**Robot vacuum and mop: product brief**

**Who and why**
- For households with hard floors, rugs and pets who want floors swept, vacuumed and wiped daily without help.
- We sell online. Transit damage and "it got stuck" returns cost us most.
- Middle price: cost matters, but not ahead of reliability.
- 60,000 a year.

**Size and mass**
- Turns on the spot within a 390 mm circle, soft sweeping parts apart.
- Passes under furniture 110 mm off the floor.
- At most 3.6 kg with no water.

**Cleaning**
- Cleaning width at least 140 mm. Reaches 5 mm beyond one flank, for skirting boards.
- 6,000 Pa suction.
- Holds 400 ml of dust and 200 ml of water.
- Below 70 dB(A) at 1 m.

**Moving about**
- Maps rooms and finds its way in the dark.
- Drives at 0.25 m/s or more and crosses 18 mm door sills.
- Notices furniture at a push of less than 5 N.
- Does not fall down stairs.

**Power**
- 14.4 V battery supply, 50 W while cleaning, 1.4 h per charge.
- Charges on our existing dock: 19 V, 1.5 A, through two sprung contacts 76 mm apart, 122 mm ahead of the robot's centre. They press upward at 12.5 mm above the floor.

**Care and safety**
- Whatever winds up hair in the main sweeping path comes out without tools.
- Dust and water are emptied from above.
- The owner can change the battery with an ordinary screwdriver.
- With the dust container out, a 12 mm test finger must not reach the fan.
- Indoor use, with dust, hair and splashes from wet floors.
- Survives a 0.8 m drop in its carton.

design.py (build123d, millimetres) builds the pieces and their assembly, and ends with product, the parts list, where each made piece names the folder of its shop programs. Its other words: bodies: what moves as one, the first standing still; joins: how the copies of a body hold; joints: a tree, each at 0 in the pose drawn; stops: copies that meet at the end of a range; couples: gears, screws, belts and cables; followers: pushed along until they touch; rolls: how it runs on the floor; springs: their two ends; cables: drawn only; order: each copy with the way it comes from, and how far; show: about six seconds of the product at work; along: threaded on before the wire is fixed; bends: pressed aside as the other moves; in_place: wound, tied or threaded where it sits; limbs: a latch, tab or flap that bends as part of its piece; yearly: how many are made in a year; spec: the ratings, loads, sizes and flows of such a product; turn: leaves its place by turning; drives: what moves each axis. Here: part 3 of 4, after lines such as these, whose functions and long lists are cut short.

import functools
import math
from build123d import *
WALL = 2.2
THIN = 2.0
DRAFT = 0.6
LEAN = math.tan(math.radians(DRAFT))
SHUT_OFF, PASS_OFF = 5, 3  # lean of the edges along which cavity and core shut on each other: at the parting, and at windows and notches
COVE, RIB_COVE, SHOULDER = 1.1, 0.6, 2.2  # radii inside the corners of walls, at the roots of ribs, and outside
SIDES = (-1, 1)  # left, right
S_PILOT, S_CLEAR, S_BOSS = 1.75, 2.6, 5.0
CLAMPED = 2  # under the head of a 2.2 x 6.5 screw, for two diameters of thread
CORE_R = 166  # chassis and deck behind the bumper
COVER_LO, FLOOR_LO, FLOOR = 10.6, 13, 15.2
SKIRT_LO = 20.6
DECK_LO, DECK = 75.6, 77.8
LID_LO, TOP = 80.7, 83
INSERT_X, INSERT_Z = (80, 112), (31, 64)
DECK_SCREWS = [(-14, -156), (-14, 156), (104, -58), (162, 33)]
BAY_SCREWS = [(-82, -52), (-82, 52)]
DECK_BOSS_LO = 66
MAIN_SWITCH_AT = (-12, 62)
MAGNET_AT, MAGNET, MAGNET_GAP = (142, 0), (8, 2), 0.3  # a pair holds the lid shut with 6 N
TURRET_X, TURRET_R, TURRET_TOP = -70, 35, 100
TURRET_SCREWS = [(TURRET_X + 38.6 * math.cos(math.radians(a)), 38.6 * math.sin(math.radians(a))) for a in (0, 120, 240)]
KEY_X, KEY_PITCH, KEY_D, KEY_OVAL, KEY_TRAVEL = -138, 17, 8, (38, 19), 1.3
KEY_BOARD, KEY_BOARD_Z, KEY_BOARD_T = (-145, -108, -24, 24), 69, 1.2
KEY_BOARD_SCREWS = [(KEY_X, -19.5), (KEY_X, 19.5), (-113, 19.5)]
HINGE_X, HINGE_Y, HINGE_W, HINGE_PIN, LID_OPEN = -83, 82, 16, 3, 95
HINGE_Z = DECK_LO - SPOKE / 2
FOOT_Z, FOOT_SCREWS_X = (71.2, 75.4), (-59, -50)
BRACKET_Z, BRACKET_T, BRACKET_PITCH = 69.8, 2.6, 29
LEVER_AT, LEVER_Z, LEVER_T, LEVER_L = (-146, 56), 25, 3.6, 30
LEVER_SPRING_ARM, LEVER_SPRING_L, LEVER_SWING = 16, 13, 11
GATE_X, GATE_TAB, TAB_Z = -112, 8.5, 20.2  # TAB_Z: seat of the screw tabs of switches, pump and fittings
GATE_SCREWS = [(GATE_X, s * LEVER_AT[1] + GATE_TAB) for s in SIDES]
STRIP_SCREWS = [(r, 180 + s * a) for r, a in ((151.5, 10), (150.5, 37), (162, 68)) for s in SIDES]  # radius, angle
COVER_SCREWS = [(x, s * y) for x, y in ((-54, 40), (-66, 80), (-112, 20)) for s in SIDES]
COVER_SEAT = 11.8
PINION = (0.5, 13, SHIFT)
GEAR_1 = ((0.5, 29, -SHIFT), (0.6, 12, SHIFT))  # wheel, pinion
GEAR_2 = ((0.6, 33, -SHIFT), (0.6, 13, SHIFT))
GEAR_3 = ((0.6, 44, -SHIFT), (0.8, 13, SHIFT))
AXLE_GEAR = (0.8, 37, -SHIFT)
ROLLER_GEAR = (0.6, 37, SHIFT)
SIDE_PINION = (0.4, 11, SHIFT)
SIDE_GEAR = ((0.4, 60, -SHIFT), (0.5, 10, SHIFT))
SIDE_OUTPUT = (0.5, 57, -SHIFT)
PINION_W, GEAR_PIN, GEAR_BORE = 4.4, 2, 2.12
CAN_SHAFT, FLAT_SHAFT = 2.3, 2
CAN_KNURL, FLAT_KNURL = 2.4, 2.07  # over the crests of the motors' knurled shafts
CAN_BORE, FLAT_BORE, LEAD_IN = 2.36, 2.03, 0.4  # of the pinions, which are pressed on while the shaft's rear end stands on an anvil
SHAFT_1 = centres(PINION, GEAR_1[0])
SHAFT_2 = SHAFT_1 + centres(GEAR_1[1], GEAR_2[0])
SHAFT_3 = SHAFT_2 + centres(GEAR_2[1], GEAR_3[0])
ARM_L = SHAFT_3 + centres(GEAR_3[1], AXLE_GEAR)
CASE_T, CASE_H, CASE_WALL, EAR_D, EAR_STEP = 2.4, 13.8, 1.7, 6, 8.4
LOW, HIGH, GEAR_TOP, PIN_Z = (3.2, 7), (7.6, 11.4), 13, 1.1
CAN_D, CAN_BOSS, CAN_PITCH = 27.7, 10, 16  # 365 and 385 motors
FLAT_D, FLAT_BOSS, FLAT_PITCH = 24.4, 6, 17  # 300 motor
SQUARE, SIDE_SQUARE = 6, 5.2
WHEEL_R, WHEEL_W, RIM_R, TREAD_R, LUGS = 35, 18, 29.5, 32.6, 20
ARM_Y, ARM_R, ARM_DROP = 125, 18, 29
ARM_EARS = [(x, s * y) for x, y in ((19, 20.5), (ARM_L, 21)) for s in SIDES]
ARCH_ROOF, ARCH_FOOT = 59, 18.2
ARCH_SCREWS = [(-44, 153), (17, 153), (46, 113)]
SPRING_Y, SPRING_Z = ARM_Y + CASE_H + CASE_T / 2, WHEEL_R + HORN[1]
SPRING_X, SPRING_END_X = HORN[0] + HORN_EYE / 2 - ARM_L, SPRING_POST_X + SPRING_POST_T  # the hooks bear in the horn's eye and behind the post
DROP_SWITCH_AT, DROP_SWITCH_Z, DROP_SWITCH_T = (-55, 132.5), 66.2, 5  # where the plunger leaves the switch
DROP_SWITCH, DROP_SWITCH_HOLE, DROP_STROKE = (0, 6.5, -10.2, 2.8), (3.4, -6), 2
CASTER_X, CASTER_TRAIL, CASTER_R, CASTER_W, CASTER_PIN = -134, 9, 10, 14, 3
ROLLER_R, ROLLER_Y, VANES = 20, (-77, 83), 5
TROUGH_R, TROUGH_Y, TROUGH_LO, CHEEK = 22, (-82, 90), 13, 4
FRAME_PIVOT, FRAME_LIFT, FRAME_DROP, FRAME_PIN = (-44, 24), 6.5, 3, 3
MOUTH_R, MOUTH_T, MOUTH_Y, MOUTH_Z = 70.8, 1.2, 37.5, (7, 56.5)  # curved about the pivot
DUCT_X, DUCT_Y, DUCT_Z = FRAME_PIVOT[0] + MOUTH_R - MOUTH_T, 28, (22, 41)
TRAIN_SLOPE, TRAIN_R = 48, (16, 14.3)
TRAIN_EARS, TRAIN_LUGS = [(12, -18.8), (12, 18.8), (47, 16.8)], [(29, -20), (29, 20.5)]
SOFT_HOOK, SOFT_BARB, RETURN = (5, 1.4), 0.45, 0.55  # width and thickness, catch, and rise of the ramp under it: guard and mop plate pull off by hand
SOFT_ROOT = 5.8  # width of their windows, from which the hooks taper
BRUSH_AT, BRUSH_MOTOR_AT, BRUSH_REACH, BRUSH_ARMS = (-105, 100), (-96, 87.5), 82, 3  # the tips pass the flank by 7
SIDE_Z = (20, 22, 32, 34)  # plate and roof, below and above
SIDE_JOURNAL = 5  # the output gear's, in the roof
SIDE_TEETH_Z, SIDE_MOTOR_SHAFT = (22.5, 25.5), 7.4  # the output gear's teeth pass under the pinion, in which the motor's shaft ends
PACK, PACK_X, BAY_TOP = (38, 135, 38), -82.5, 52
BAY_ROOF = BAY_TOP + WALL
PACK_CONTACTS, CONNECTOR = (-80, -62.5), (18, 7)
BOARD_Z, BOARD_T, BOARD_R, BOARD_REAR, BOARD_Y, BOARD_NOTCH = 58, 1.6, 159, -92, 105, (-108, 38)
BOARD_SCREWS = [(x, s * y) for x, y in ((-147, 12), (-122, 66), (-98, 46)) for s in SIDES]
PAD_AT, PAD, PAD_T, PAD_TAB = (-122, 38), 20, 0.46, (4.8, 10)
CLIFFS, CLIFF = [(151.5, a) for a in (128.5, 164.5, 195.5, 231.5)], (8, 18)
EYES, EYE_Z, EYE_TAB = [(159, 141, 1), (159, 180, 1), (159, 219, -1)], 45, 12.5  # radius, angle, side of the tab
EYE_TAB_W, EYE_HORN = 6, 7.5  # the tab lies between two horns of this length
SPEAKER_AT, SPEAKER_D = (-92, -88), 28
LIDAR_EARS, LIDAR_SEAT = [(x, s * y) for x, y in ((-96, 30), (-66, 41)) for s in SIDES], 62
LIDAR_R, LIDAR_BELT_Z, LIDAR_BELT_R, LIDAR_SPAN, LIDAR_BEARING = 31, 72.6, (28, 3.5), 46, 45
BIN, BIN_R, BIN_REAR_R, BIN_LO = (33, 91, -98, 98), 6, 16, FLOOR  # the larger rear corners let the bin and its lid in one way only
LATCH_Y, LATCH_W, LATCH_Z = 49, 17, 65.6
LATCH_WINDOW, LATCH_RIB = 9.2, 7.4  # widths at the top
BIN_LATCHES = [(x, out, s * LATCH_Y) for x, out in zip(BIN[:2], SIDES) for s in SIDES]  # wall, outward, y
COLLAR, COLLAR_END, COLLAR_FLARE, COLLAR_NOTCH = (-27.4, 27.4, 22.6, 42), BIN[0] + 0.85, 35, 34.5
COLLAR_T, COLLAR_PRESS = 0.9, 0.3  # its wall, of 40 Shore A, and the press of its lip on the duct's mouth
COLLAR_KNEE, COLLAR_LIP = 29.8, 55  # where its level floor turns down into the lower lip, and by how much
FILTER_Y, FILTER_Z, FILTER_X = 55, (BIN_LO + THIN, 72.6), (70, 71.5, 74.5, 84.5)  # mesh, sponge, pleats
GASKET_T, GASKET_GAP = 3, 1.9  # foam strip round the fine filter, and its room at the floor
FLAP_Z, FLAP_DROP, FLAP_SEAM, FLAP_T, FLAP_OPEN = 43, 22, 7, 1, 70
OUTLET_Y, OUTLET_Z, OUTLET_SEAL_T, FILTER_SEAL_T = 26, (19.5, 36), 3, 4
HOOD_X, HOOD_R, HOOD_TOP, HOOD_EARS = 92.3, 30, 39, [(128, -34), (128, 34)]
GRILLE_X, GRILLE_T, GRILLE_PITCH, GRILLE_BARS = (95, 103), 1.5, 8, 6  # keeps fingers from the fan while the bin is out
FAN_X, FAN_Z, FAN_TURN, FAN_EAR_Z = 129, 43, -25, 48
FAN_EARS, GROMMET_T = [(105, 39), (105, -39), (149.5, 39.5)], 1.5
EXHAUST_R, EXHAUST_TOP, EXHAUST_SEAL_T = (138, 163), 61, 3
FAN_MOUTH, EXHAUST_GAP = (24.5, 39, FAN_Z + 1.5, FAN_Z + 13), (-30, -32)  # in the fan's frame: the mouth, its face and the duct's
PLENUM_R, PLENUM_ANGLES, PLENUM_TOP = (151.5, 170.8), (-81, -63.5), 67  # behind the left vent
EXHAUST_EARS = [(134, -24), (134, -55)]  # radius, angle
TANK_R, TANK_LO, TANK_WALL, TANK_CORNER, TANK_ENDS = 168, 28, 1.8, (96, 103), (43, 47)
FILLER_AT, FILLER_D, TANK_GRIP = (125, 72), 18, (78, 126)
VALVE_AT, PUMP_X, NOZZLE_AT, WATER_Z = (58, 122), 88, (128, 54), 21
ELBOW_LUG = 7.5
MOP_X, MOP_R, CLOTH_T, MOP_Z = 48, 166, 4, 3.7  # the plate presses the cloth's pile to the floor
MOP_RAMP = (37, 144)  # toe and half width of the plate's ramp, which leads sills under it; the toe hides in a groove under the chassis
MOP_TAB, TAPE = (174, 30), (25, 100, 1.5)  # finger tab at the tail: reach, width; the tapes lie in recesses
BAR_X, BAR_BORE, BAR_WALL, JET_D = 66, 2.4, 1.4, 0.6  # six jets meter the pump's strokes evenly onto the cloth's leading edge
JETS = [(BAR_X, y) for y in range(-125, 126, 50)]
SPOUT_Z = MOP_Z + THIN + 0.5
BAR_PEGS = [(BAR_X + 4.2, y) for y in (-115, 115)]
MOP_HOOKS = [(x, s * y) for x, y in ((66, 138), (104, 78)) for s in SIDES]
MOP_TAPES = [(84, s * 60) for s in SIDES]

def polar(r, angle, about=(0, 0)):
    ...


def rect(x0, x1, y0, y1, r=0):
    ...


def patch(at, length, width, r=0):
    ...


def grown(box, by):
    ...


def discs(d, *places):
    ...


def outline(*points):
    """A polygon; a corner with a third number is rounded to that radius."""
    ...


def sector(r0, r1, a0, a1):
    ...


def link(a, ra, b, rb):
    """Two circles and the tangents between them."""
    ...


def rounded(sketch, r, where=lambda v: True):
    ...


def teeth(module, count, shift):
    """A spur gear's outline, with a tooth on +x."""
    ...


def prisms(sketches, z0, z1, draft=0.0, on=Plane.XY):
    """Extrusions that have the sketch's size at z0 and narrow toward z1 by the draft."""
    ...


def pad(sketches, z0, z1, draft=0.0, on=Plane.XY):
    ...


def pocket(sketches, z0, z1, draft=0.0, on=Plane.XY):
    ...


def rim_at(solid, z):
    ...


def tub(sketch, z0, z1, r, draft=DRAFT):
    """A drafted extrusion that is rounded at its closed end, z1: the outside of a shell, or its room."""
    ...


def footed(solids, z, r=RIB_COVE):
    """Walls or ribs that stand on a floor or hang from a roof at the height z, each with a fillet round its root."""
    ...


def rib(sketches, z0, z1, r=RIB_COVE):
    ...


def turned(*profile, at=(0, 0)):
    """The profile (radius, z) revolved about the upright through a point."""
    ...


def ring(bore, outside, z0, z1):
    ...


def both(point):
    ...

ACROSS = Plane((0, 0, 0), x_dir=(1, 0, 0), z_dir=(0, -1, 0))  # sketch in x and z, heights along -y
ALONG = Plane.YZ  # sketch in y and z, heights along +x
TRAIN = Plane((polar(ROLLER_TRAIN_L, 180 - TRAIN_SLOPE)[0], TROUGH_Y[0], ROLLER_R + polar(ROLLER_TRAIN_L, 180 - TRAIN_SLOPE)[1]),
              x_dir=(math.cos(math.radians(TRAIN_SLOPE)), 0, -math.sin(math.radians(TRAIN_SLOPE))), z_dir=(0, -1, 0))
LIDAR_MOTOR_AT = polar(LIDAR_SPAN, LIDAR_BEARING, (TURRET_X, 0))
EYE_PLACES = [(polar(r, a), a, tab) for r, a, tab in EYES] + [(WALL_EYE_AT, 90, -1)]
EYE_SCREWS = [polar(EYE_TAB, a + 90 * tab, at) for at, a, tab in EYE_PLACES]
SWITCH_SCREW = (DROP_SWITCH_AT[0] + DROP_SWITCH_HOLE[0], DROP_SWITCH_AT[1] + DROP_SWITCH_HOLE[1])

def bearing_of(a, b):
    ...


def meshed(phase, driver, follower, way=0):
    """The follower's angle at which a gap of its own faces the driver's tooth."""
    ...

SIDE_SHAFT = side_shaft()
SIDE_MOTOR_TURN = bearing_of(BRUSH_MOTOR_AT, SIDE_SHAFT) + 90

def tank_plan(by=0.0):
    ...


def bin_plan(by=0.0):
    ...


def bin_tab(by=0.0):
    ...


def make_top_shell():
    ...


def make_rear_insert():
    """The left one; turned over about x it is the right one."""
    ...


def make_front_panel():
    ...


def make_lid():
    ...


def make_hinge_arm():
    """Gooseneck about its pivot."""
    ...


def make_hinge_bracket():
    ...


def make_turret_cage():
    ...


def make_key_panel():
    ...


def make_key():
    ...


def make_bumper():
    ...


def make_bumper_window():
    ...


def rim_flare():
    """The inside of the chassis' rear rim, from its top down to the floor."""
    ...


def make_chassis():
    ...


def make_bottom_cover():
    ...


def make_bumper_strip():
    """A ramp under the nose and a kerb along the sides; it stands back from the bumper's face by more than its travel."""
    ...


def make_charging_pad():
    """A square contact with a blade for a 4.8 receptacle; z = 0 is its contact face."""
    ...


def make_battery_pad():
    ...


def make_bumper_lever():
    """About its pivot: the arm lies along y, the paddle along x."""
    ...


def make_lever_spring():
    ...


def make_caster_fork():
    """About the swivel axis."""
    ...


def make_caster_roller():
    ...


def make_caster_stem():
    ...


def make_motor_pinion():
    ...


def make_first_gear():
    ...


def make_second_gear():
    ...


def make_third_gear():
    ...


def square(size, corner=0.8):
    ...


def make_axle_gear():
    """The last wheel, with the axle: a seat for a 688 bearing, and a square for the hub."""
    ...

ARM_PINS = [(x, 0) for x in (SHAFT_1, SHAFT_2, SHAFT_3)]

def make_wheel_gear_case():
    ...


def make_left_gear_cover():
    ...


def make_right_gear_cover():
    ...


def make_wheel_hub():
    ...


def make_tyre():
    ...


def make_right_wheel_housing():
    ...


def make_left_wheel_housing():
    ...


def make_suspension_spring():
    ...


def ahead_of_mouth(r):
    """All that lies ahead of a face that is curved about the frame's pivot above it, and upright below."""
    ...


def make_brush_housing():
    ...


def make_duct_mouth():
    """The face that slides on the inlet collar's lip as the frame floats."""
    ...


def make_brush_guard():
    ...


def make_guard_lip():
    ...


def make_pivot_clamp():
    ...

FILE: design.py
def make_side_output_gear():
    (base, roof), r = SIDE_Z[1:3], SIDE_JOURNAL / 2
    with BuildPart() as gear:
        pad(teeth(*SIDE_OUTPUT), *SIDE_TEETH_Z)
        add(turned((0, 10), (3.85, 10), (3.95, SIDE_Z[0] - 0.4), (4, SIDE_Z[0] - 0.4), (4, base + 0.1), (5.4, base + 0.1), (5.4, base + 1), (3.2, base + 3), (3.1, roof - 0.2), (r, roof - 0.2), (r, SIDE_Z[3]), (0, SIDE_Z[3])))
        pad(square(SIDE_SQUARE), 10, 5.8, DRAFT)
        add(turned((0, 5), (S_PILOT / 2, 5), (S_PILOT / 2, 12), (0, 12)), mode=Mode.SUBTRACT)
        add(turned((0, 14), (0.9, 14), (1.1, SIDE_Z[3]), (0, SIDE_Z[3])), mode=Mode.SUBTRACT)
    return gear.part


BRUSH_CONE = [(0, 6.2), (11, 6.2), (BRUSH_REACH - 6, 0), (BRUSH_REACH, 0)]  # underside of the arms


def make_side_brush():
    """A hub with three arms that slope to the floor and end in fingers."""
    fork = BRUSH_REACH - 30
    fingers = [link((fork, 0), 0.7, polar(BRUSH_REACH - fork - 0.6, a, (fork, 0)), 0.5) for a in (-11, 0, 11)]
    arm = link((6, 0), 3.6, (fork + 3, 0), 1.9) + fingers
    with BuildPart() as brush:
        pad([Rot(0, 0, 360 * k / BRUSH_ARMS) * arm for k in range(BRUSH_ARMS)], 0, 10)
        add(turned(*BRUSH_CONE, (BRUSH_REACH, 1.3), (BRUSH_REACH - 6, 1.3), (11, 8.6), (0, 8.6)), mode=Mode.INTERSECT)
        add(turned((0, 4), (2.6, 4), (2.7, 2), (5, 2), (10, 5.4), (10, 8), (7.4, 10), (0, 10)))
        pocket(square(SIDE_SQUARE + 0.08), 10, 5.8, DRAFT)
        pocket(discs(2.8, *[polar(6.4, 30 + 60 * k) for k in range(6)]), 10, 5.4, 2)
        pocket(discs(S_CLEAR), 0, 6)
    return brush.part


# ---------------------------------------------------------------- bin, air path, water and mop
def collar_cone(by):
    """The collar's room, or with by = its wall its outside. Top and sides flare; the lower lip lies so flat on the mouth that it slides both ways."""
    flare, lip = math.radians(COLLAR_FLARE), math.radians(COLLAR_LIP)
    knee, sections = COLLAR_KNEE + by * math.tan(lip / 2), []
    for x in (COLLAR_END, knee, 19):
        spread = (COLLAR_END - x) * math.tan(flare) + by / math.cos(flare)
        left, right, _, top = grown(COLLAR, spread)
        low = COLLAR[2] - by - max(knee - x, 0) * math.tan(lip)
        sections.append(rect(left, right, low, top, 2 + spread).wire().moved(ALONG.offset(x).location))
    return Solid.make_loft(sections, ruled=True)


def make_inlet_collar():
    """A soft funnel on a web: its wide lip slides on the duct's mouth, its narrow one bears on the bin."""
    with BuildPart() as collar:
        add(collar_cone(COLLAR_T))
        add(ahead_of_mouth(MOUTH_R - COLLAR_PRESS), mode=Mode.SUBTRACT)
        rim = collar.edges().filter_by(lambda e: max((e @ 0).X, (e @ 1).X) < COLLAR_KNEE and abs((e @ 0.5).Z - FRAME_PIVOT[1]) > 0.01)
        chamfer(rim, 0.5)  # the lip ends in a flat
        pad(rect(-COLLAR_NOTCH - 3.5, COLLAR_NOTCH + 3.5, FLOOR + COVE, COLLAR[3] + 8.5, 1), BIN[0] - 0.85, BIN[0] + 0.15, 0, ALONG)
        add(collar_cone(0), mode=Mode.SUBTRACT)
    return collar.part


def bin_ports():
    return [prisms(rect(-DUCT_Y + 1, DUCT_Y - 1, DUCT_Z[0] + 1, DUCT_Z[1] - 1, 3), BIN[0] - 1, BIN[0] + 3.5, 0, ALONG)[0],
            prisms(rect(-OUTLET_Y, OUTLET_Y, *OUTLET_Z, 3), BIN[1] + 1, BIN[1] - 3.5, 0, ALONG)[0]]


def latch_piece(x, out, y, width, profile):
    """A profile (distance out from the bin's wall, z), drafted to its width."""
    return prisms(outline(*[(x + out * u, z) for u, z in profile]), -100, 100, 0, ACROSS)[0] & prisms(patch((x, y), 10, width), DECK, 60, DRAFT)[0]


def latch_windows():
    return prisms([rect(x - out * 0.5, x + out * 4, y - LATCH_WINDOW / 2, y + LATCH_WINDOW / 2) for x, out, y in BIN_LATCHES], DECK, LATCH_Z, PASS_OFF)


def bin_room():
    """The bin's inside up to the filters' top, with the two channels that they slide down."""
    (floor, top), (front, _, _, back) = FILTER_Z, FILTER_X
    play, wall = 0.1 + (top - floor) * LEAN, 1.1  # at the top; the draft takes up the play and doubles the wall toward the floor
    plan, y = bin_plan(-THIN - (DECK_LO - top) * LEAN), FILTER_Y + play
    channel = [(front - play - wall, FILTER_Y - 3.4), (front - play, FILTER_Y - 3.4), (front - play, y, 1.3), (back + play, y, 1.3), (back + play, FILTER_Y - 3.4), (BIN[1], FILTER_Y - 3.4),
               (BIN[1], FILTER_Y - 3.4 + wall), (back + play + wall, FILTER_Y - 3.4 + wall), (back + play + wall, y + wall, 1.3 + wall), (front - play - wall, y + wall, 1.3 + wall)]
    plan -= [outline(*[(x, s * y, *r) for x, y, *r in channel]) for s in SIDES]
    return tub(rounded(plan, 1.3, lambda v: v.X > back + play + wall / 2 and FILTER_Y - 4 < abs(v.Y) < FILTER_Y - 2), top, floor, RIB_COVE)


def make_dust_bin():
    with BuildPart() as box:
        pad(bin_plan(), DECK_LO, BIN_LO, DRAFT)
        chamfer(box.faces().sort_by(Axis.Z)[0].edges(), 1.2)  # leads it past both seals
        pocket(bin_plan(-THIN), DECK_LO, FILTER_Z[1], DRAFT)
        add(bin_room() & tub(bin_plan(-THIN), DECK_LO, FILTER_Z[0], COVE), mode=Mode.SUBTRACT)
        for x, out, y in BIN_LATCHES:  # ribs that end in a ramp
            add(latch_piece(x, out, y, LATCH_RIB, [(-1, DECK_LO), (0.8, DECK_LO), (0.72, LATCH_Z + 0.53), (-1, LATCH_Z - 1.19)]))
        add(bin_ports(), mode=Mode.SUBTRACT)
    return box.part


def make_inlet_flap():
    """Hangs over the inlet from its bonded upper edge, and keeps the dust in when the fan stops."""
    with BuildPart() as flap:
        pad(rect(-DUCT_Y - 1.5, DUCT_Y + 1.5, -FLAP_DROP, FLAP_SEAM, 2), 0, FLAP_T)
    return flap.part


def finger_dish(at, length, width, roof):
    add(footed([tub(patch(at, length + 3.6, width + 3.6, 5.8), roof, roof - 12, COVE + 1.8, 3)], roof, COVE))
    add(tub(patch(at, length, width, 4), DECK, roof - 10.2, COVE, 3), mode=Mode.SUBTRACT)


def make_bin_lid():
    with BuildPart() as lid:
        pad(bin_plan() + bin_tab(), DECK_LO, DECK)
        pad(bin_plan(-THIN - 0.15) - bin_plan(-THIN - 1.5), DECK_LO, FILTER_Z[1] + 0.1)
        loop = [(-0.5, DECK), (1.5, DECK), (1.36, LATCH_Z - 2.7), (0.9, LATCH_Z - 2.7), (0.22, LATCH_Z - 1.3), (0.1, DECK_LO), (-0.5, DECK_LO)]
        add([latch_piece(*at, LATCH_W, loop) for at in BIN_LATCHES])
        add(latch_windows(), mode=Mode.SUBTRACT)
        for s in SIDES:
            finger_dish((52, s * 15), 22, 20, DECK_LO)
    return lid.part


def make_filter_seal():
    """Under the bin's lid; shuts the way over the filters and their channels."""
    with BuildPart() as seal:
        pad(rect(FILTER_X[0] - 0.5, BIN[1] - THIN - 1.5, -FILTER_Y - 2.2, FILTER_Y + 2.2, 1), 0, FILTER_SEAL_T)
    return seal.part


def make_filter_mesh():
    with BuildPart() as mesh:
        pad(rect(-FILTER_Y, FILTER_Y, *FILTER_Z, 1), *FILTER_X[:2], 0, ALONG)
        chamfer(mesh.faces().sort_by(Axis.X)[0].edges(), 0.5)
        pocket([rect(y - 3, y + 3, FILTER_Z[0] + 4, FILTER_Z[1] - 4) for y in range(-45, 46, 9)], *FILTER_X[:2], 0, ALONG)  # mesh panes
    return mesh.part


def make_filter_sponge():
    with BuildPart() as sponge:
        pad(patch((0, 0), 2 * FILTER_Y, FILTER_Z[1] - FILTER_Z[0], 1), 0, FILTER_X[2] - FILTER_X[1])
    return sponge.part


def cassette_frame():
    return -FILTER_Y + GASKET_GAP, FILTER_Y - GASKET_GAP, FILTER_Z[0] + GASKET_GAP, FILTER_Z[1]


def make_fine_filter():
    (x0, x1), frame = FILTER_X[2:], cassette_frame()
    folds = [(x0 + 1 if k % 2 else x1 - 1.6, frame[0] + 1 + k * (2 * frame[1] - 2) / 36) for k in range(37)]
    with BuildPart() as cassette:
        pad(rect(*frame) - rect(*grown(frame, -2)), x0, x1, 0, ALONG)
        pad(outline(*folds, *[(x + 0.9, y) for x, y in folds[::-1]]), frame[2] + 1, frame[3] - 1)
    return cassette.part


def make_filter_gasket():
    """Down both sides of the cassette and under it; the lid's seal shuts the top."""
    y0, y1, z0, z1 = cassette_frame()
    with BuildPart() as gasket:
        pad(rounded(rect(y0 - GASKET_T, y1 + GASKET_T, z0 - GASKET_T, z1), GASKET_T, lambda v: v.Y < z0) - rect(y0, y1, z0, z1 + 1), FILTER_X[2] + 1, FILTER_X[3] - 1, 0, ALONG)
    return gasket.part


def make_outlet_seal():
    with BuildPart() as seal:
        pad(rect(-HOOD_R - 4, HOOD_R + 4, FLOOR, HOOD_TOP + 2.5, 1) - rect(-OUTLET_Y, OUTLET_Y, *OUTLET_Z, 3), 0, OUTLET_SEAL_T)
    return seal.part

def hood_plan(by=0.0):
    return discs(2 * (HOOD_R + by), (FAN_X, 0)) + rect(HOOD_X + 3 * by, FAN_X, -HOOD_R - by, HOOD_R + by)


def hood_flange():
    return prisms(rect(HOOD_X, HOOD_X + 2.4, -HOOD_R - 4.5, HOOD_R + 4.5), FLOOR, HOOD_TOP + 3, DRAFT)[0]


def make_fan_duct():
    with BuildPart() as hood:
        body = prisms(hood_plan(), FLOOR, HOOD_TOP, DRAFT)[0]
        add([body.fillet(SHOULDER, rim_at(body, HOOD_TOP).filter_by(lambda e: (e @ 0.5).X > HOOD_X + 1)), hood_flange()])
        fillet(hood.edges().filter_by(lambda e: HOOD_X + 1.5 < (e @ 0.5).X < HOOD_X + 3 and abs((e @ 0.5).Y) < HOOD_R + 0.1 and FLOOR + 1 < (e @ 0.5).Z < HOOD_TOP + 0.1), COVE)  # behind the flange
        pad([link((x, y * 0.85), 3.4, (x, y), 3.2) for x, y in HOOD_EARS], FLOOR, FLOOR + THIN)
        add(tub(hood_plan(-THIN), FLOOR, HOOD_TOP - THIN, COVE), mode=Mode.SUBTRACT)
        pocket(hood_plan(-THIN + 0.5), FLOOR, FLOOR + 0.5, 45)  # lead-in over the chassis' rim
        bars = [(k - (GRILLE_BARS - 1) / 2) * GRILLE_PITCH for k in range(GRILLE_BARS)]
        rib([rect(*GRILLE_X, y - GRILLE_T / 2, y + GRILLE_T / 2) for y in bars], HOOD_TOP - THIN, OUTLET_Z[0])
        pocket([discs(26, (FAN_X, 0))], HOOD_TOP, HOOD_TOP - THIN)
        pocket(discs(S_CLEAR, *HOOD_EARS), FLOOR, FLOOR + THIN)
    return hood.part


def make_fan_seal():
    with BuildPart() as seal:
        add(ring(26, 42, 0, 3))
    return seal.part


def fan_frame():
    return Pos(FAN_X, 0) * Rot(0, 0, FAN_TURN)


def exhaust_body(by=0.0):
    """The duct's outside, or with by = its wall its room: a channel from the fan's mouth, and a plenum that opens onto the vent."""
    (r0, r1), (p0, p1), (a0, a1), turn = EXHAUST_R, PLENUM_R, PLENUM_ANGLES, math.degrees(by / PLENUM_R[0])
    channel = sector(r0 + by, r1 - by, a1 - 11, -8) & (fan_frame() * rect(-200, 200, -200, EXHAUST_GAP[1] - by))
    channel -= outline(polar(r0 + by - 2, a1 + 1), polar(p0 + by + 5, a1 - 12), polar(r0 - 10, a1 - 14))  # passes the wheel housing
    plenum = sector(p0 + by, p1 + 3 * by, a0 + turn, a1 - turn)
    if by:
        return [tub(rounded(plan, 1.8), FLOOR, top - by, COVE) for plan, top in ((channel, EXHAUST_TOP), (plenum, PLENUM_TOP))]
    radius = lambda p: math.hypot(p.X, p.Y)
    channel = prisms(rounded(channel, 3.8, lambda v: radius(v) < r0 + 1 and v.Y < -80), FLOOR, EXHAUST_TOP, DRAFT)[0]
    plenum = prisms(rounded(plenum, 3.8, lambda v: radius(v) < p0 + 1), FLOOR, PLENUM_TOP, DRAFT)[0]
    return [channel.fillet(SHOULDER, rim_at(channel, EXHAUST_TOP).filter_by(lambda e: e.length > r1 - r0 + 2)),  # the faces that carry the seals keep their edges
            plenum.fillet(SHOULDER, rim_at(plenum, PLENUM_TOP).filter_by(lambda e: radius(e @ 0.5) < p1 - 1))]


def rear_flare():
    """The chassis' rim, on which the plenum's walls stand."""
    return turned((CORE_R - 1, FLOOR - 1), (200, FLOOR - 1), (200, SKIRT_LO + 0.1), *[(r - 0.1, *more) for r, *more in rim_flare()], (CORE_R - 1, FLOOR))


def make_exhaust_duct():
    with BuildPart() as duct:
        add(exhaust_body())
        fillet(duct.edges().filter_by(lambda e: abs((e @ 0 - e @ 1).Z) > 20 and e.is_interior), COVE)  # where channel and plenum meet
        pad([link(polar(r + 4.6, a), 3.4, polar(r, a), 3.2) for r, a in EXHAUST_EARS], FLOOR, FLOOR + THIN)
        add([*exhaust_body(THIN), rear_flare()], mode=Mode.SUBTRACT)
        pocket(fan_frame() * rect(FAN_MOUTH[0] - 0.4, FAN_MOUTH[1] + 0.4, EXHAUST_GAP[1] - 4, EXHAUST_GAP[0]), FLOOR, FAN_MOUTH[3], DRAFT)
        pocket(discs(S_CLEAR, *[polar(*p) for p in EXHAUST_EARS]), FLOOR, FLOOR + THIN)
    return duct.part


def make_exhaust_seal():
    """Between the fan's mouth and the duct."""
    with BuildPart() as seal:
        pad(rect(*grown(FAN_MOUTH, 4), 1) - rect(*FAN_MOUTH, 1), 0, EXHAUST_SEAL_T)
    return seal.part


def make_exhaust_gasket():
    """Round the plenum's mouth; the rear wall presses it."""
    (a0, a1), r, turn = PLENUM_ANGLES, PLENUM_R[1], math.degrees(3 / PLENUM_R[1])
    face = [(r - (z - FLOOR) * LEAN, z) for z in (SKIRT_LO + 0.2, PLENUM_TOP)]
    with BuildPart() as gasket:
        pad(sector(160, 180, a0, a1), 0, TOP)
        pocket(sector(159, 181, a0 + turn, a1 - turn), 0, PLENUM_TOP - 3)
        add(turned(*face, *[(r + GASKET_T, z) for r, z in face[::-1]]), mode=Mode.INTERSECT)
    return gasket.part


def make_water_tank():
    with BuildPart() as tank:
        add(tub(tank_plan(), DECK_LO, TANK_LO, COVE + TANK_WALL))
        add(tub(tank_plan(-TANK_WALL), DECK_LO, TANK_LO + TANK_WALL, COVE), mode=Mode.SUBTRACT)
        pocket(discs(7.94, VALVE_AT), TANK_LO, TANK_LO + TANK_WALL)
    return tank.part


def make_tank_lid():
    with BuildPart() as lid:
        pad(tank_plan(), DECK_LO, DECK)
        pad(tank_plan(-TANK_WALL - 0.15) - tank_plan(-TANK_WALL - 1.4), DECK_LO, DECK_LO - 2)  # tongue of the welded seam
        pocket(discs(FILLER_D, FILLER_AT), DECK, DECK_LO)
        for s in SIDES:
            finger_dish((TANK_GRIP[0] + s * 11, TANK_GRIP[1] - 2), 14, 18, DECK_LO)
    return lid.part


def make_tank_stopper():
    r = FILLER_D / 2
    with BuildPart() as stopper:
        add(turned((0, 1.6), (r + 2.5, 1.6), (r + 2.5, 0), (r + 0.3, 0), (r + 0.3, -2.3), (r + 0.7, -2.8), (r - 0.6, -5), (r - 1.8, -5), (r - 1.8, 0), (0, 0)))
        pad(link((r, 0), 4, (r + 6, 0), 3), 0.4, 1.6)  # pull tab
        pocket(discs(1.3), 0, 1.6)  # breather
    return stopper.part


def mop_plan(by=0.0):
    return rounded(discs(2 * (MOP_R + by)) & rect(MOP_X - by, 200, -200, 200), 10 + by)


def at_mop_hooks(profile):
    """A profile (distance outward from the hook's face, z) at each of the four hooks, with leaning sides."""
    return [prisms(outline(*[(y + math.copysign(1, y) * u, z) for u, z in profile]), x - 8, x + 8, 0, ALONG)[0] & prisms(patch((x, y), SOFT_ROOT, 10), MOP_Z, 20, PASS_OFF)[0] for x, y in MOP_HOOKS]


def mop_windows(rise=0.0):
    return at_mop_hooks([(-0.12 - rise, MOP_Z), (-rise, FLOOR + rise), (0.9, FLOOR + rise), (1.8, MOP_Z)])


def make_mop_plate():
    top, thick, barb = MOP_Z + THIN, SOFT_HOOK[1], SOFT_BARB + 0.05
    with BuildPart() as plate:
        pad(mop_plan() + rect(MOP_R - 10, MOP_TAB[0], -MOP_TAB[1] / 2, MOP_TAB[1] / 2, 6), MOP_Z, top)
        pad(mop_plan(), top, FLOOR_LO, DRAFT)
        add(tub(mop_plan(-1.5), FLOOR_LO, top, RIB_COVE), mode=Mode.SUBTRACT)
        toe, half = MOP_RAMP
        slope = outline((MOP_X + 0.5, MOP_Z), (MOP_X, MOP_Z), (toe, FLOOR_LO), (toe, FLOOR_LO + 0.6), (toe + 1.6, FLOOR_LO + 0.6), (MOP_X - 0.8, top + 0.7), (MOP_X + 0.5, top + 0.7))
        add(prisms(slope, -half - 5, half + 5, 0, ACROSS)[0] & prisms(rect(toe - 5, MOP_X + 5, -half, half), MOP_Z, FLOOR_LO + 2, DRAFT)[0])
        pad([patch(at, TAPE[0] + 4, TAPE[1] + 4, 2) for at in MOP_TAPES], top, top + TAPE[2] - 0.2)
        pocket([patch(at, TAPE[0] + 0.6, TAPE[1] + 0.6) for at in MOP_TAPES], MOP_Z, MOP_Z + TAPE[2])
        pocket(discs(6, *JETS), MOP_Z, top)
        add(at_mop_hooks([(-thick - 0.05, top), (0, top), (0, FLOOR), (barb, FLOOR + RETURN), (barb, FLOOR + RETURN + 0.3), (-0.2, FLOOR + 2.8), (0.1 - thick, FLOOR + 2.8)]))
        add(mop_windows(), mode=Mode.SUBTRACT)
    return plate.part


def bar_plan(by=0.0):
    r = BAR_BORE / 2 + by
    return link(JETS[0], r, JETS[-1], r) + link((BAR_X, NOZZLE_AT[1]), r, NOZZLE_AT, r) + discs(2 * r + 1.8, NOZZLE_AT)


def make_drip_bar():
    """An open channel that is bonded under the chassis floor, from the nozzle to the jets."""
    floor = FLOOR_LO - BAR_BORE
    low, tip = floor - BAR_WALL, SPOUT_Z
    with BuildPart() as bar:
        pad(bar_plan(BAR_WALL), FLOOR_LO, low, DRAFT)
        pad([link((BAR_X, y), 2.4, (x, y), 2.9) for x, y in BAR_PEGS], FLOOR_LO, FLOOR_LO - BAR_WALL)
        add([turned((0, tip), (1.2, tip), (1.7, low), (0, low), at=at) for at in JETS])  # spouts, from which the drops fall clear
        pocket(bar_plan(), FLOOR_LO, floor, DRAFT)
        (x, y), far = BAR_PEGS
        pocket([discs(2.1, far), link((x, y - 0.5), 1.05, (x, y + 0.5), 1.05)], FLOOR_LO, FLOOR_LO - BAR_WALL)  # a hole and a slot for the pegs
        pocket(discs(1.2, *JETS), floor, tip + 1, 1)
        pocket(discs(JET_D, *JETS), floor, tip)
    return bar.part


def make_mop_cloth():
    with BuildPart() as cloth:
        pad(mop_plan(2), 0, CLOTH_T)
    return cloth.part


def make_mop_tape():
    with BuildPart() as tape:
        pad(patch((0, 0), *TAPE[:2]), MOP_Z, MOP_Z + TAPE[2])
    return tape.part


# ---------------------------------------------------------------- circuit boards
def board_plan():
    return (discs(2 * BOARD_R) & rect(-200, BOARD_REAR, -BOARD_Y, BOARD_Y)) - rect(BOARD_NOTCH[0], 0, -BOARD_NOTCH[1], BOARD_NOTCH[1], 3)


def make_main_board():
    with BuildPart() as board:
        pad(board_plan() - discs(2.7, *BOARD_SCREWS), 0, BOARD_T)
    return board.part


def make_key_board():
    with BuildPart() as board:
        pad(rect(*KEY_BOARD) - discs(2.7, *KEY_BOARD_SCREWS), 0, KEY_BOARD_T)
    return board.part


# ---------------------------------------------------------------- bought parts
def pan_screw(d, length, head, high, point):
    with BuildPart() as screw:
        add(turned((0, high), (0.33 * head, high), (head / 2, 0.55 * high), (head / 2, 0), (d / 2, 0), (d / 2, point - length), (max(d / 2 - point / 2, 0.2), -length), (0, -length)))
        pocket(patch((0, 0), 0.55 * head, 0.14 * head) + patch((0, 0), 0.14 * head, 0.55 * head), high, 0.35 * high)
    return screw.part


def make_small_screw(length=6.5):
    return pan_screw(2.2, length, 4.2, 1.83, 1.76)


def make_large_screw():
    return pan_screw(2.9, 9.5, 5.5, 2.4, 2.32)


def make_pin(d, length):
    with BuildPart() as pin:
        add(turned((0, 0), (0.4 * d, 0), (d / 2, 0.1 * d), (d / 2, length - 0.1 * d), (0.4 * d, length), (0, length)))
    return pin.part


def make_ring(bore, outside, width):
    with BuildPart() as part:
        add(ring(bore, outside, 0, width))
    return part.part


def can_motor(d, length, shaft, boss, boss_high, pitch, thread):
    """The face lies on z = 0 and the shaft points to +z; the screws lie along x."""
    add(turned((shaft / 2 + 0.03, boss_high), (boss / 2, boss_high), (boss / 2, 0), (d / 2 - 0.8, 0), (d / 2, -0.8), (d / 2, 2.5 - length), (d / 2 - 0.3, 2.5 - length), (d / 2 - 0.3, -length), (shaft / 2 + 0.03, -length)))
    pocket(discs(thread, (-pitch / 2, 0), (pitch / 2, 0)), 0, -3.2)
    pad([patch((s * (d / 2 - 3), 0), 0.5, 2.4) for s in SIDES], -length, -length - 2.5)


def make_wheel_motor():
    with BuildPart() as motor:
        can_motor(CAN_D, 32.6, CAN_SHAFT, CAN_BOSS, 2, CAN_PITCH, 2.5)
        add(ring(4, 25, -34.4, -33.4))  # encoder board
        pad([patch(polar(8.6, a), 2.6, 2.6) for a in (135, 225)] + [patch((9.4, 0), 3.6, 12)], -34.4, -37.6)  # Hall sensors and plug
    return motor.part


def can_shaft(length):
    """From the motor's back, with a straight knurl under the pinion."""
    pad(discs(CAN_SHAFT), -length, 12)
    pad(discs(CAN_KNURL), LOW[0] + LEAD_IN, LOW[1])


def make_roller_motor_rotor():
    with BuildPart() as rotor:
        can_shaft(37.8)
    return rotor.part


def make_wheel_motor_rotor():
    with BuildPart() as rotor:
        can_shaft(37.6)
        pad(discs(13), -37.6, -35)  # encoder magnet
    return rotor.part


def make_roller_motor():
    with BuildPart() as motor:
        can_motor(CAN_D, 37.8, CAN_SHAFT, CAN_BOSS, 2, CAN_PITCH, 2.5)
    return motor.part


def make_flat_motor():
    with BuildPart() as motor:
        can_motor(FLAT_D, 12.3, FLAT_SHAFT, FLAT_BOSS, 1.2, FLAT_PITCH, 2)
    return motor.part


def make_side_motor_rotor():
    with BuildPart() as rotor:
        pad(discs(FLAT_SHAFT), -12.3, SIDE_MOTOR_SHAFT)
        pad(discs(FLAT_KNURL), LOW[0] + LEAD_IN, LOW[1])
    return rotor.part


def make_shaft(d, z0, z1):
    with BuildPart() as shaft:
        pad(discs(d), z0, z1)
    return shaft.part


def make_drop_switch():
    """The plunger leaves it at the origin, toward -x."""
    with BuildPart() as switch:
        pad(rect(*DROP_SWITCH) - discs(2.4, DROP_SWITCH_HOLE), -DROP_SWITCH_T / 2, DROP_SWITCH_T / 2)
        pad([patch((DROP_SWITCH[1] + 1.5, y), 3, 0.5) for y in (-8.8, -3.7, 1.4)], -0.6, 0.6)
        pocket(discs(2.1), 0, 2.2 + DROP_STROKE, 0, ALONG)
    return switch.part


def make_tact_switch():
    with BuildPart() as switch:
        pad(patch((0, 0), 6, 6), 0, 3.5)
        pocket(discs(3.6), 3.5, 2.5 - KEY_TRAVEL)
    return switch.part


def make_main_switch():
    with BuildPart() as switch:
        pad(patch((0, 0), 8.2, 14.2), DECK - 9, DECK)
        pad(patch((0, 0), 11, 17, 1), DECK, DECK + 0.9)
        pad(patch((0, 2), 5, 5, 1), DECK + 0.9, DECK + 2.4)  # slider
        pad([outline((s * 7, DECK_LO), (s * 7.7, DECK_LO), (s * 7, DECK_LO - 3)) for s in SIDES], -2, 2, 0, ALONG)
    return switch.part


def make_cliff_sensor():
    """Emitter and receiver either side of a divider, with barbs that catch under the floor."""
    with BuildPart() as sensor:
        pad(patch((0, 0), *CLIFF), COVER_LO + 0.6, FLOOR)
        pad(patch((0, 0), CLIFF[0] + 2, CLIFF[1] + 2), FLOOR, FLOOR + 4)
        pad([outline((s * (CLIFF[1] / 2 - 0.1), FLOOR_LO), (s * (CLIFF[1] / 2 + 0.55), FLOOR_LO), (s * (CLIFF[1] / 2 - 0.1), COVER_LO + 0.7)) for s in SIDES], -2, 2, 0, ALONG)
        pocket(discs(5, *both((0, 4))), COVER_LO, COVER_LO + 2)
    return sensor.part


def make_eye():
    """Infrared range sensor and dock receiver; it looks along +x, and its tab is at half height."""
    with BuildPart() as sensor:
        pad(patch((0, 0), 7, 15), -4.5, 4.5)
        pad(rect(-EYE_TAB_W / 2, EYE_TAB_W / 2, 6, EYE_TAB + EYE_HORN / 2, 0.5) - discs(S_CLEAR, (0, EYE_TAB)), -0.75, 0.75)
        pad(discs(3.4, (-4.6, 0), (0, 0), (4.6, 0)), 3.5, 4.6, 0, ALONG)
    return sensor.part


def make_bumper_switch():
    """A slotted optical switch, with its beam 2.5 ahead of its middle: the lever's paddle leaves it when the bumper is hit."""
    with BuildPart() as gate:
        pad(patch((0, 0), 10, 5), FLOOR, LEVER_Z + 4.5)
        pocket(rect(-6, 1.5, -3, 3), LEVER_Z - 1.5, LEVER_Z + 1.5)
        pad(link((0, 0), 2.4, (0, GATE_TAB), 2.8) - discs(S_CLEAR, (0, GATE_TAB)), TAB_Z, TAB_Z + 1.5)
    return gate.part


def make_speaker():
    with BuildPart() as speaker:
        add(turned((12, 0), (SPEAKER_D / 2, 0), (SPEAKER_D / 2, 1.4), (11, 2.6), (6.75, 2.6), (6.75, 5), (0, 5), (0, 1.2), (5, 1.8)))
    return speaker.part


def make_battery():
    """Eight 18650 cells, two by two and two long, with the protection board, in a sleeve."""
    w, length, h = PACK
    cells = [(x * (w / 2 - 9.3), h / 2 + z * (h / 2 - 9.3)) for x in SIDES for z in SIDES]
    with BuildPart() as pack:
        pad([discs(18.6, *cells), patch((0, h / 2), w - 5, h - 5, 6)], -length / 2 + 1, length / 2 - 1, 0, ACROSS)
        for y0, y1 in ((-length / 2, -length / 2 + 4), (-2, 2), (length / 2 - 4, length / 2)):
            pad(patch((0, h / 2), w + 0.2, h + 0.2, 9), y0, y1, 0, ACROSS)
        pad(patch((PACK_CONTACTS[0] - PACK_X, PACK_CONTACTS[1]), CONNECTOR[0], CONNECTOR[1] + 2), h - 6, h + 0.1)  # contact plate
    return pack.part


def make_battery_connector():
    """Snaps into the bay's roof from below; the pack presses its five sprung contacts."""
    length, width = CONNECTOR
    with BuildPart() as connector:
        pad(patch((0, 0), length, width), BAY_TOP, BAY_ROOF + 3)
        pad(patch((0, 0), length + 2, width + 2), BAY_TOP - 0.5, BAY_TOP)
        pad([patch((3 * k, 0), 1.6, 4) for k in range(-2, 3)], FLOOR_LO + PACK[2] + 0.2, BAY_TOP - 0.5)
        pad([outline((s * (length / 2 - 0.1), BAY_ROOF), (s * (length / 2 + 0.6), BAY_ROOF), (s * (length / 2 - 0.1), BAY_ROOF + 2.4)) for s in SIDES], -2, 2, 0, ACROSS)
    return connector.part


def make_lidar_base():
    """About the scanning axis: the tub with the link coil and encoder ring, the ears and the motor's bracket."""
    ears, motor = [(x - TURRET_X, y) for x, y in LIDAR_EARS], polar(LIDAR_SPAN, LIDAR_BEARING)
    with BuildPart() as base:
        add(turned((0, 57), (33, 57), (33, 69), (21, 69), (21, 62), (18.8, 62), (18.8, 59), (0, 59)))
        pad([link(polar(29, bearing_of((0, 0), at)), 5, at, 3.4) for at in ears], LIDAR_SEAT, LIDAR_SEAT + THIN)
        pad(link(polar(36, LIDAR_BEARING), 13, motor, 12.5), 67, 69)
        pocket([discs(S_CLEAR, *ears), discs(10, motor), discs(2.2, *[polar(s * FLAT_PITCH / 2, LIDAR_BEARING + 90, motor) for s in SIDES])], 60, 70)
    return base.part


def make_lidar_head():
    r, z, groove = LIDAR_R, LIDAR_BELT_Z, LIDAR_BELT_R[0] - 0.75
    with BuildPart() as head:
        add(turned((0, 61), (15, 61), (15, 69), (16.6, 69), (16.6, 70.8), (groove + 2, 70.8), (groove + 2, z - 1.2), (groove, z - 0.8), (groove, z + 0.8), (groove + 2, z + 1.2), (groove + 2, 75), (r, 76), (r, 95.5), (r - 1, 96.5), (0, 96.5)))
        pocket([discs(6.5, (-9, 90)), discs(4.5, (10, 90))], -40, -22, 0, ALONG)  # receiver lens and laser
    return head.part


def make_lidar_pulley():
    """On the motor's shaft, from the motor's face."""
    z, groove = LIDAR_BELT_Z - 67, LIDAR_BELT_R[1] - 0.75
    with BuildPart() as pulley:
        add(turned((0, -12), (1, -12), (1, z - 1.8), (groove + 2, z - 1.8), (groove + 2, z - 1.2), (groove, z - 0.8), (groove, z + 0.8), (groove + 2, z + 1.2), (groove + 2, z + 1.8), (1, z + 1.8), (1, 8), (0, 8)))
    return pulley.part


def make_lidar_belt():
    path = link((0, 0), LIDAR_BELT_R[0], (LIDAR_SPAN, 0), LIDAR_BELT_R[1]).face().outer_wire()
    with BuildPart() as belt:
        sweep(discs(1.5).moved(Plane(path @ 0, z_dir=path % 0).location), path)
    return belt.part


def volute(by):
    """Grows clockwise from the tongue to the mouth, which points to -y."""
    spiral = [polar(32 + 7 * k / 12 + by, -40 - 320 * k / 12) for k in range(13)]
    with BuildSketch() as s:
        with BuildLine():
            Spline(*spiral)
            Polyline(spiral[-1], (39 + by, -30 - (0 if by else 1)), (spiral[0][0] - 2 * by, -30 - (0 if by else 1)), (spiral[0][0] - 2 * by, spiral[0][1] - 2), spiral[0])
        make_face()
    return Rot(0, 0, FAN_TURN) * s.sketch


def make_fan_housing():
    ears = [(x - FAN_X, y) for x, y in FAN_EARS]
    with BuildPart() as housing:
        pad([volute(1.6), discs(67)], FAN_Z, FAN_Z + 14.5)
        pad([link(polar(31, bearing_of((0, 0), at)), 6, at, 4.8) for at in ears], FAN_EAR_Z, FAN_EAR_Z + GROMMET_T)
        add(turned((0, FAN_Z + 14), (19, FAN_Z + 14), (18, FAN_Z + 24), (0, FAN_Z + 24)))
        add(ring(24, 46, HOOD_TOP + 2, FAN_Z))  # inlet neck
        pocket([volute(0), discs(63)], FAN_Z + 1.5, FAN_Z + 13)
        pocket(discs(31), FAN_Z + 13, FAN_Z + 22)
        pocket([discs(24), discs(6, *ears)], FAN_Z, FAN_Z + 8)
        add(ring(3.06, 22, FAN_Z + 13, FAN_Z + 22.5))  # stator round the bearing tube
    return housing.part


def make_fan_impeller():
    with BuildSketch() as blade:
        with BuildLine():
            ThreePointArc(polar(12.4, 0), polar(20, 35), polar(29.8, 58))
            ThreePointArc(polar(12.4, 6), polar(20, 39.5), polar(29.8, 61.5))
            Line(polar(12.4, 0), polar(12.4, 6))
            Line(polar(29.8, 58), polar(29.8, 61.5))
        make_face()
    with BuildPart() as impeller:
        add(ring(24, 60, FAN_Z + 2.6, FAN_Z + 3.8))
        pad([Rot(0, 0, 40 * k) * blade.sketch for k in range(9)], FAN_Z + 3.8, FAN_Z + 9.8)
        pad(discs(60), FAN_Z + 9.8, FAN_Z + 11)
        add(ring(23, 28, FAN_Z + 11, FAN_Z + 21))  # magnet bell
        pad(discs(3), FAN_Z + 11, FAN_Z + 22)
    return impeller.part


def make_fan_grommet():
    t = GROMMET_T
    with BuildPart() as grommet:
        add(turned((2, -t), (4.5, -t), (4.5, 0), (3, 0), (3, t), (4.5, t), (4.5, 2 * t), (2, 2 * t)))
    return grommet.part


def make_water_pump():
    with BuildPart() as pump:
        pad(patch((0, 0), 24, 12, 1.5), FLOOR + 0.4, TANK_LO - 1.5)
        pad(link((0, -10), 3.2, (0, 10), 3.2) - discs(S_CLEAR, *both((0, 10))), TAB_Z, TAB_Z + 1.5)
        pad(discs(2.4, (0, WATER_Z)), -17, 17, 0, ALONG)  # barbs for 2 x 4 tube
        pocket(discs(1.4, (0, WATER_Z)), -17, 17, 0, ALONG)
    return pump.part


def elbow(z0, z1):
    """A fitting with a screw lug, a barb along +x and an upright spout from z0 to z1."""
    with BuildPart() as fitting:
        pad(discs(6), FLOOR, WATER_Z + 3)
        pad(link((0, -1), 2, (0, -ELBOW_LUG), 2.8) - discs(S_CLEAR, (0, -ELBOW_LUG)), TAB_Z, TAB_Z + 1.5)
        add(turned((0, z0), (2, z0), (2, z1 - 2.5), (1.25, z1), (0, z1)))
        pad(discs(2.4, (0, WATER_Z)), 2, 9, 0, ALONG)
        pocket(discs(1.4, (0, WATER_Z)), 0, 9, 0, ALONG)
        pocket(discs(1.8), *((WATER_Z - 1, z1) if z1 > WATER_Z + 3 else (z0, WATER_Z + 1)))
    return fitting.part


def make_tank_spigot():
    return elbow(WATER_Z, TANK_LO + TANK_WALL + 3.6)


def make_drip_nozzle():
    return elbow(FLOOR_LO, WATER_Z)


def make_tank_valve():
    with BuildPart() as valve:
        add(turned((3, -1.2), (5.4, -1.2), (5.4, 0), (4, 0), (4, TANK_WALL), (5.2, TANK_WALL), (2.2, TANK_WALL + 3), (0.9, TANK_WALL + 3), (1.85, TANK_WALL + 1.2), (1.85, 0.4)))  # flared mouth
    return valve.part


def hose(*points):
    """Silicone tube, 2 x 4."""
    with BuildLine() as line:
        spots = [(*p, WATER_Z) for p in points]
        FilletPolyline(*spots, radius=12) if len(spots) > 2 else Line(*spots)
    path = line.wire()
    with BuildPart() as tube:
        sweep((discs(4) - discs(2)).moved(Plane(path @ 0, z_dir=path % 0).location), path)
    return tube.part


def make_suction_tube():
    return hose((VALVE_AT[0] + 4, VALVE_AT[1]), (PUMP_X - 12.5, VALVE_AT[1]))


def make_delivery_tube():
    return hose((PUMP_X + 12.5, VALVE_AT[1]), (PUMP_X + 24, VALVE_AT[1]), (NOZZLE_AT[0], 100), (NOZZLE_AT[0], NOZZLE_AT[1] + 4))


# ---------------------------------------------------------------- places
FLIP = Rot(180, 0, 0)
ARMS = [Plane((-ARM_L, s * ARM_Y, WHEEL_R), x_dir=(1, 0, 0), z_dir=(0, s, 0)).location for s in SIDES]
AXLES = [arm * Pos(ARM_L, 0) for arm in ARMS]
GEARBOX = TRAIN.location
CASES = [*ARMS, GEARBOX]
PHASE_1 = meshed(0, PINION, GEAR_1[0])
PHASE_2 = meshed(PHASE_1, GEAR_1[1], GEAR_2[0])
PHASE_3 = meshed(PHASE_2, GEAR_2[1], GEAR_3[0])
PHASE_AXLE = meshed(PHASE_3, GEAR_3[1], AXLE_GEAR)
PHASE_ROLLER = meshed(PHASE_2, GEAR_2[0], ROLLER_GEAR)
ROLLER = Plane((0, ROLLER_Y[0], ROLLER_R), x_dir=(1, 0, 0), z_dir=(0, 1, 0)).location * Rot(0, 0, TRAIN_SLOPE - PHASE_ROLLER)
BRUSH_TURN = 104
PHASE_SIDE = meshed(BRUSH_TURN, SIDE_OUTPUT, SIDE_GEAR[1], bearing_of(BRUSH_AT, SIDE_SHAFT))
PHASE_SIDE_PINION = meshed(PHASE_SIDE, SIDE_GEAR[0], SIDE_PINION, bearing_of(SIDE_SHAFT, BRUSH_MOTOR_AT))
SIDE_MOTOR = Pos(*BRUSH_MOTOR_AT, SIDE_Z[3]) * Rot(0, 0, SIDE_MOTOR_TURN) * FLIP
LIDAR_MOTOR = Pos(*LIDAR_MOTOR_AT, 67) * Rot(0, 0, LIDAR_BEARING + 90)
KEYS = both((KEY_X, KEY_PITCH / 2))
SWITCH_Z = KEY_BOARD_Z + KEY_BOARD_T


def along_x(x, y, z):
    return Plane((x, y, z), x_dir=(0, 1, 0), z_dir=(1, 0, 0)).location


def along_y(x, y, z):
    return Plane((x, y, z), x_dir=(1, 0, 0), z_dir=(0, 1, 0)).location


def from_above(places, z):
    return [Pos(*at, z) for at in places]


def from_below(places, z):
    return [Pos(*at, z) * FLIP for at in places]


if __name__ == "__main__":
    small, long_small, large = make_small_screw(), make_small_screw(9.5), make_large_screw()
    m25, m2 = pan_screw(2.5, 5, 5, 2.1, 0.3), pan_screw(2, 4, 4, 1.6, 0.24)
    gear_pin, frame_pin, washer = make_pin(GEAR_PIN, 14), make_pin(FRAME_PIN, 12), make_ring(3.2, 7, 0.5)
    insert, arm, bracket, key, tact = make_rear_insert(), make_hinge_arm(), make_hinge_bracket(), make_key(), make_tact_switch()
    stem, plunger = make_shaft(3.5, 2.5, 5), make_shaft(2, -3.4, 2)
    lever, lever_spring, gate, cliff, eye, contact = make_bumper_lever(), make_lever_spring(), make_bumper_switch(), make_cliff_sensor(), make_eye(), make_charging_pad()
    case, motor, rotor, hub, tyre, spring = make_wheel_gear_case(), make_wheel_motor(), make_wheel_motor_rotor(), make_wheel_hub(), make_tyre(), make_suspension_spring()
    motor_pinion, first, second, third, axle = make_motor_pinion(), make_first_gear(), make_second_gear(), make_third_gear(), make_axle_gear()
    inner, outer, drop, clamp = make_ring(8, 10.6, 5), make_ring(11.05, 16, 5), make_drop_switch(), make_pivot_clamp()
    flat, grommet, tape = make_flat_motor(), make_fan_grommet(), make_mop_tape()
    assembly = Compound(children=[
        Location() * make_chassis(),  # Chassis-1
        Location() * make_top_shell(),  # Top shell-1
        Location() * make_front_panel(),  # Front panel-1
        Location() * make_lid(),  # Lid-1
        *[Pos(*MAGNET_AT, z) * make_shaft(MAGNET[0], 0, MAGNET[1]) for z in (DECK - MAGNET[1], DECK + MAGNET_GAP)],  # Lid magnet
        Location() * make_bumper(),  # Bumper-1
        Location() * make_bumper_window(),  # Bumper window-1
        Pos(TURRET_X, 0) * make_turret_cage(),  # Turret cage-1
        Location() * insert,  # Rear insert-1
        Pos(0, 0, sum(INSERT_Z)) * FLIP * insert,  # Rear insert-2
        Location() * make_key_panel(),  # Key panel-1
        *[Pos(*at) * key for at in KEYS],  # Key
        *[Pos(*at, SWITCH_Z) * tact for at in KEYS],  # Key switch
        *[Pos(*at, SWITCH_Z) * stem for at in KEYS],  # Key switch stem
        Pos(0, 0, KEY_BOARD_Z) * make_key_board(),  # Key board-1
        *[place * small for place in from_below(KEY_BOARD_SCREWS, KEY_BOARD_Z)],  # Key board screw
        *[place * small for place in from_below(TURRET_SCREWS, DECK - CLAMPED)],  # Turret screw
        Pos(*MAIN_SWITCH_AT) * make_main_switch(),  # Main switch-1
        *[Pos(HINGE_X, s * HINGE_Y, HINGE_Z) * ACROSS.location * arm for s in SIDES],  # Hinge arm
        *[Pos(HINGE_X, s * HINGE_Y) * bracket for s in SIDES],  # Hinge bracket
        *[place * small for place in from_below([(HINGE_X, s * HINGE_Y + t * BRACKET_PITCH / 2) for s in SIDES for t in SIDES], BRACKET_Z + BRACKET_T - CLAMPED)],  # Bracket screw
        *[place * long_small for place in from_below([(x, s * HINGE_Y) for s in SIDES for x in FOOT_SCREWS_X], FOOT_Z[0])],  # Lid screw
        *[place * large for place in from_below(DECK_SCREWS + BAY_SCREWS, DECK_BOSS_LO - WALL)],  # Shell screw
        Location() * make_bottom_cover(),  # Bottom cover-1
        Location() * make_bumper_strip(),  # Bumper strip-1
        *[place * small for place in from_below(COVER_SCREWS + [polar(*p) for p in STRIP_SCREWS], COVER_SEAT)],  # Cover screw

        *[Pos(*at, FLOOR_LO - PAD_T) * contact for at in both(PAD_AT)],  # Charging pad
        Pos(PACK_X, 0, FLOOR_LO + 0.1) * make_battery(),  # Battery-1
        Pos(*PACK_CONTACTS) * make_battery_connector(),  # Battery connector-1
        Pos(PACK_X, 26, BAY_TOP) * FLIP * make_battery_pad(),  # Battery pad-1
        Pos(0, 0, BOARD_Z) * make_main_board(),  # Main board-1
        *[place * small for place in from_above(BOARD_SCREWS, BOARD_Z + BOARD_T)],  # Board screw
        Pos(*SPEAKER_AT, FLOOR + 1) * make_speaker(),  # Speaker-1
        *[Pos(*polar(r, a)) * Rot(0, 0, a) * cliff for r, a in CLIFFS],  # Cliff sensor
        *[Pos(*at, EYE_Z + 0.75) * Rot(0, 0, a) * Rot(0 if tab > 0 else 180, 0, 0) * eye for at, a, tab in EYE_PLACES],  # Infrared sensor
        *[place * small for place in from_above(EYE_SCREWS, EYE_Z + 1.5) + from_above(GATE_SCREWS, TAB_Z + 1.5)],  # Sensor screw
        *[Pos(GATE_X, s * LEVER_AT[1]) * gate for s in SIDES],  # Bumper switch
        *[Pos(*at, LEVER_Z) * turn * lever for at, turn in zip(both(LEVER_AT), (FLIP, Location()))],  # Bumper lever
        *[along_x(LEVER_AT[0] + 2, s * (LEVER_AT[1] + LEVER_SPRING_ARM), LEVER_Z) * lever_spring for s in SIDES],  # Lever spring
        *[place * washer for place in from_above(both(LEVER_AT), LEVER_Z + LEVER_T / 2 + 0.2)],  # Lever washer
        *[place * small for place in from_above(both(LEVER_AT), LEVER_Z + LEVER_T / 2 + 0.7)],  # Lever screw
        Pos(CASTER_X, 0) * make_caster_fork(),  # Caster fork-1
        Pos(CASTER_X, 0) * make_caster_stem(),  # Caster stem-1
        along_y(CASTER_X + CASTER_TRAIL, 0, CASTER_R) * make_caster_roller(),  # Caster roller-1
        along_y(CASTER_X + CASTER_TRAIL, -10, CASTER_R) * make_pin(CASTER_PIN, 20),  # Caster axle-1
        Location() * make_left_wheel_housing(),  # Left wheel housing-1
        Location() * make_right_wheel_housing(),  # Right wheel housing-1
        *[place * large for place in from_below([(x, s * y) for s in SIDES for x, y in ARCH_SCREWS], ARCH_FOOT - WALL)],  # Housing screw
        *[place * case for place in ARMS],  # Wheel gear case
        ARMS[0] * make_left_gear_cover(),  # Left gear cover-1
        ARMS[1] * make_right_gear_cover(),  # Right gear cover-1
        *[place * Rot(0, 0, -90 * s) * motor for place, s in zip(ARMS, SIDES)],  # Wheel motor
        *[place * rotor for place in ARMS],  # Wheel motor rotor
        *[place * Pos(*at, CASE_T) * m25 for place in CASES for at in both((0, CAN_PITCH / 2))],  # Motor screw
        *[place * Pos(0, 0, LOW[0] - 0.2) * motor_pinion for place in CASES],  # Motor pinion
        *[place * Pos(*at, PIN_Z) * gear_pin for place, pins in zip(CASES, (ARM_PINS, ARM_PINS, ARM_PINS[:2])) for at in pins],  # Gear pin
        *[place * Pos(SHAFT_1, 0) * Rot(0, 0, PHASE_1) * first for place in CASES],  # First gear
        *[place * Pos(SHAFT_2, 0) * Rot(0, 0, PHASE_2) * second for place in CASES],  # Second gear
        *[place * Pos(SHAFT_3, 0) * Rot(0, 0, PHASE_3) * third for place in ARMS],  # Third gear
        *[place * Rot(0, 0, PHASE_AXLE) * axle for place in AXLES],  # Axle gear
        *[place * Pos(0, 0, CASE_T - 5) * inner for place in AXLES],  # Axle bearing inner ring
        *[place * Pos(0, 0, CASE_T - 5) * outer for place in AXLES],  # Axle bearing outer ring
        *[place * Pos(*at, CASE_H + CLAMPED) * small for place, ears in zip(CASES, (ARM_EARS, ARM_EARS, TRAIN_EARS)) for at in ears],  # Case screw
        *[place * Rot(0, 0, PHASE_AXLE) * hub for place in AXLES],  # Wheel hub
        *[place * tyre for place in AXLES],  # Tyre
        *[place * Pos(0, 0, -15.4) * FLIP * large for place in AXLES],  # Wheel screw
        *[along_x(SPRING_X, s * SPRING_Y, SPRING_Z) * spring for s in SIDES],  # Suspension spring
        *[Pos(*at, DROP_SWITCH_Z) * turn * drop for at, turn in zip(both(DROP_SWITCH_AT), (FLIP, Location()))],  # Wheel drop switch
        *[along_x(*at, DROP_SWITCH_Z) * plunger for at in both(DROP_SWITCH_AT)],  # Wheel drop plunger
        *[place * long_small for place in from_above(both(SWITCH_SCREW), DROP_SWITCH_Z + DROP_SWITCH_T / 2)],  # Switch screw
        Location() * make_brush_housing(),  # Brush housing-1
        Location() * make_duct_mouth(),  # Duct mouth-1
        Location() * make_brush_guard(),  # Brush guard-1
        Location() * make_guard_lip(),  # Guard lip-1
        *[along_y(FRAME_PIVOT[0], y, FRAME_PIVOT[1]) * frame_pin for y in (TROUGH_Y[0], TROUGH_Y[1] - 12)],  # Frame pin
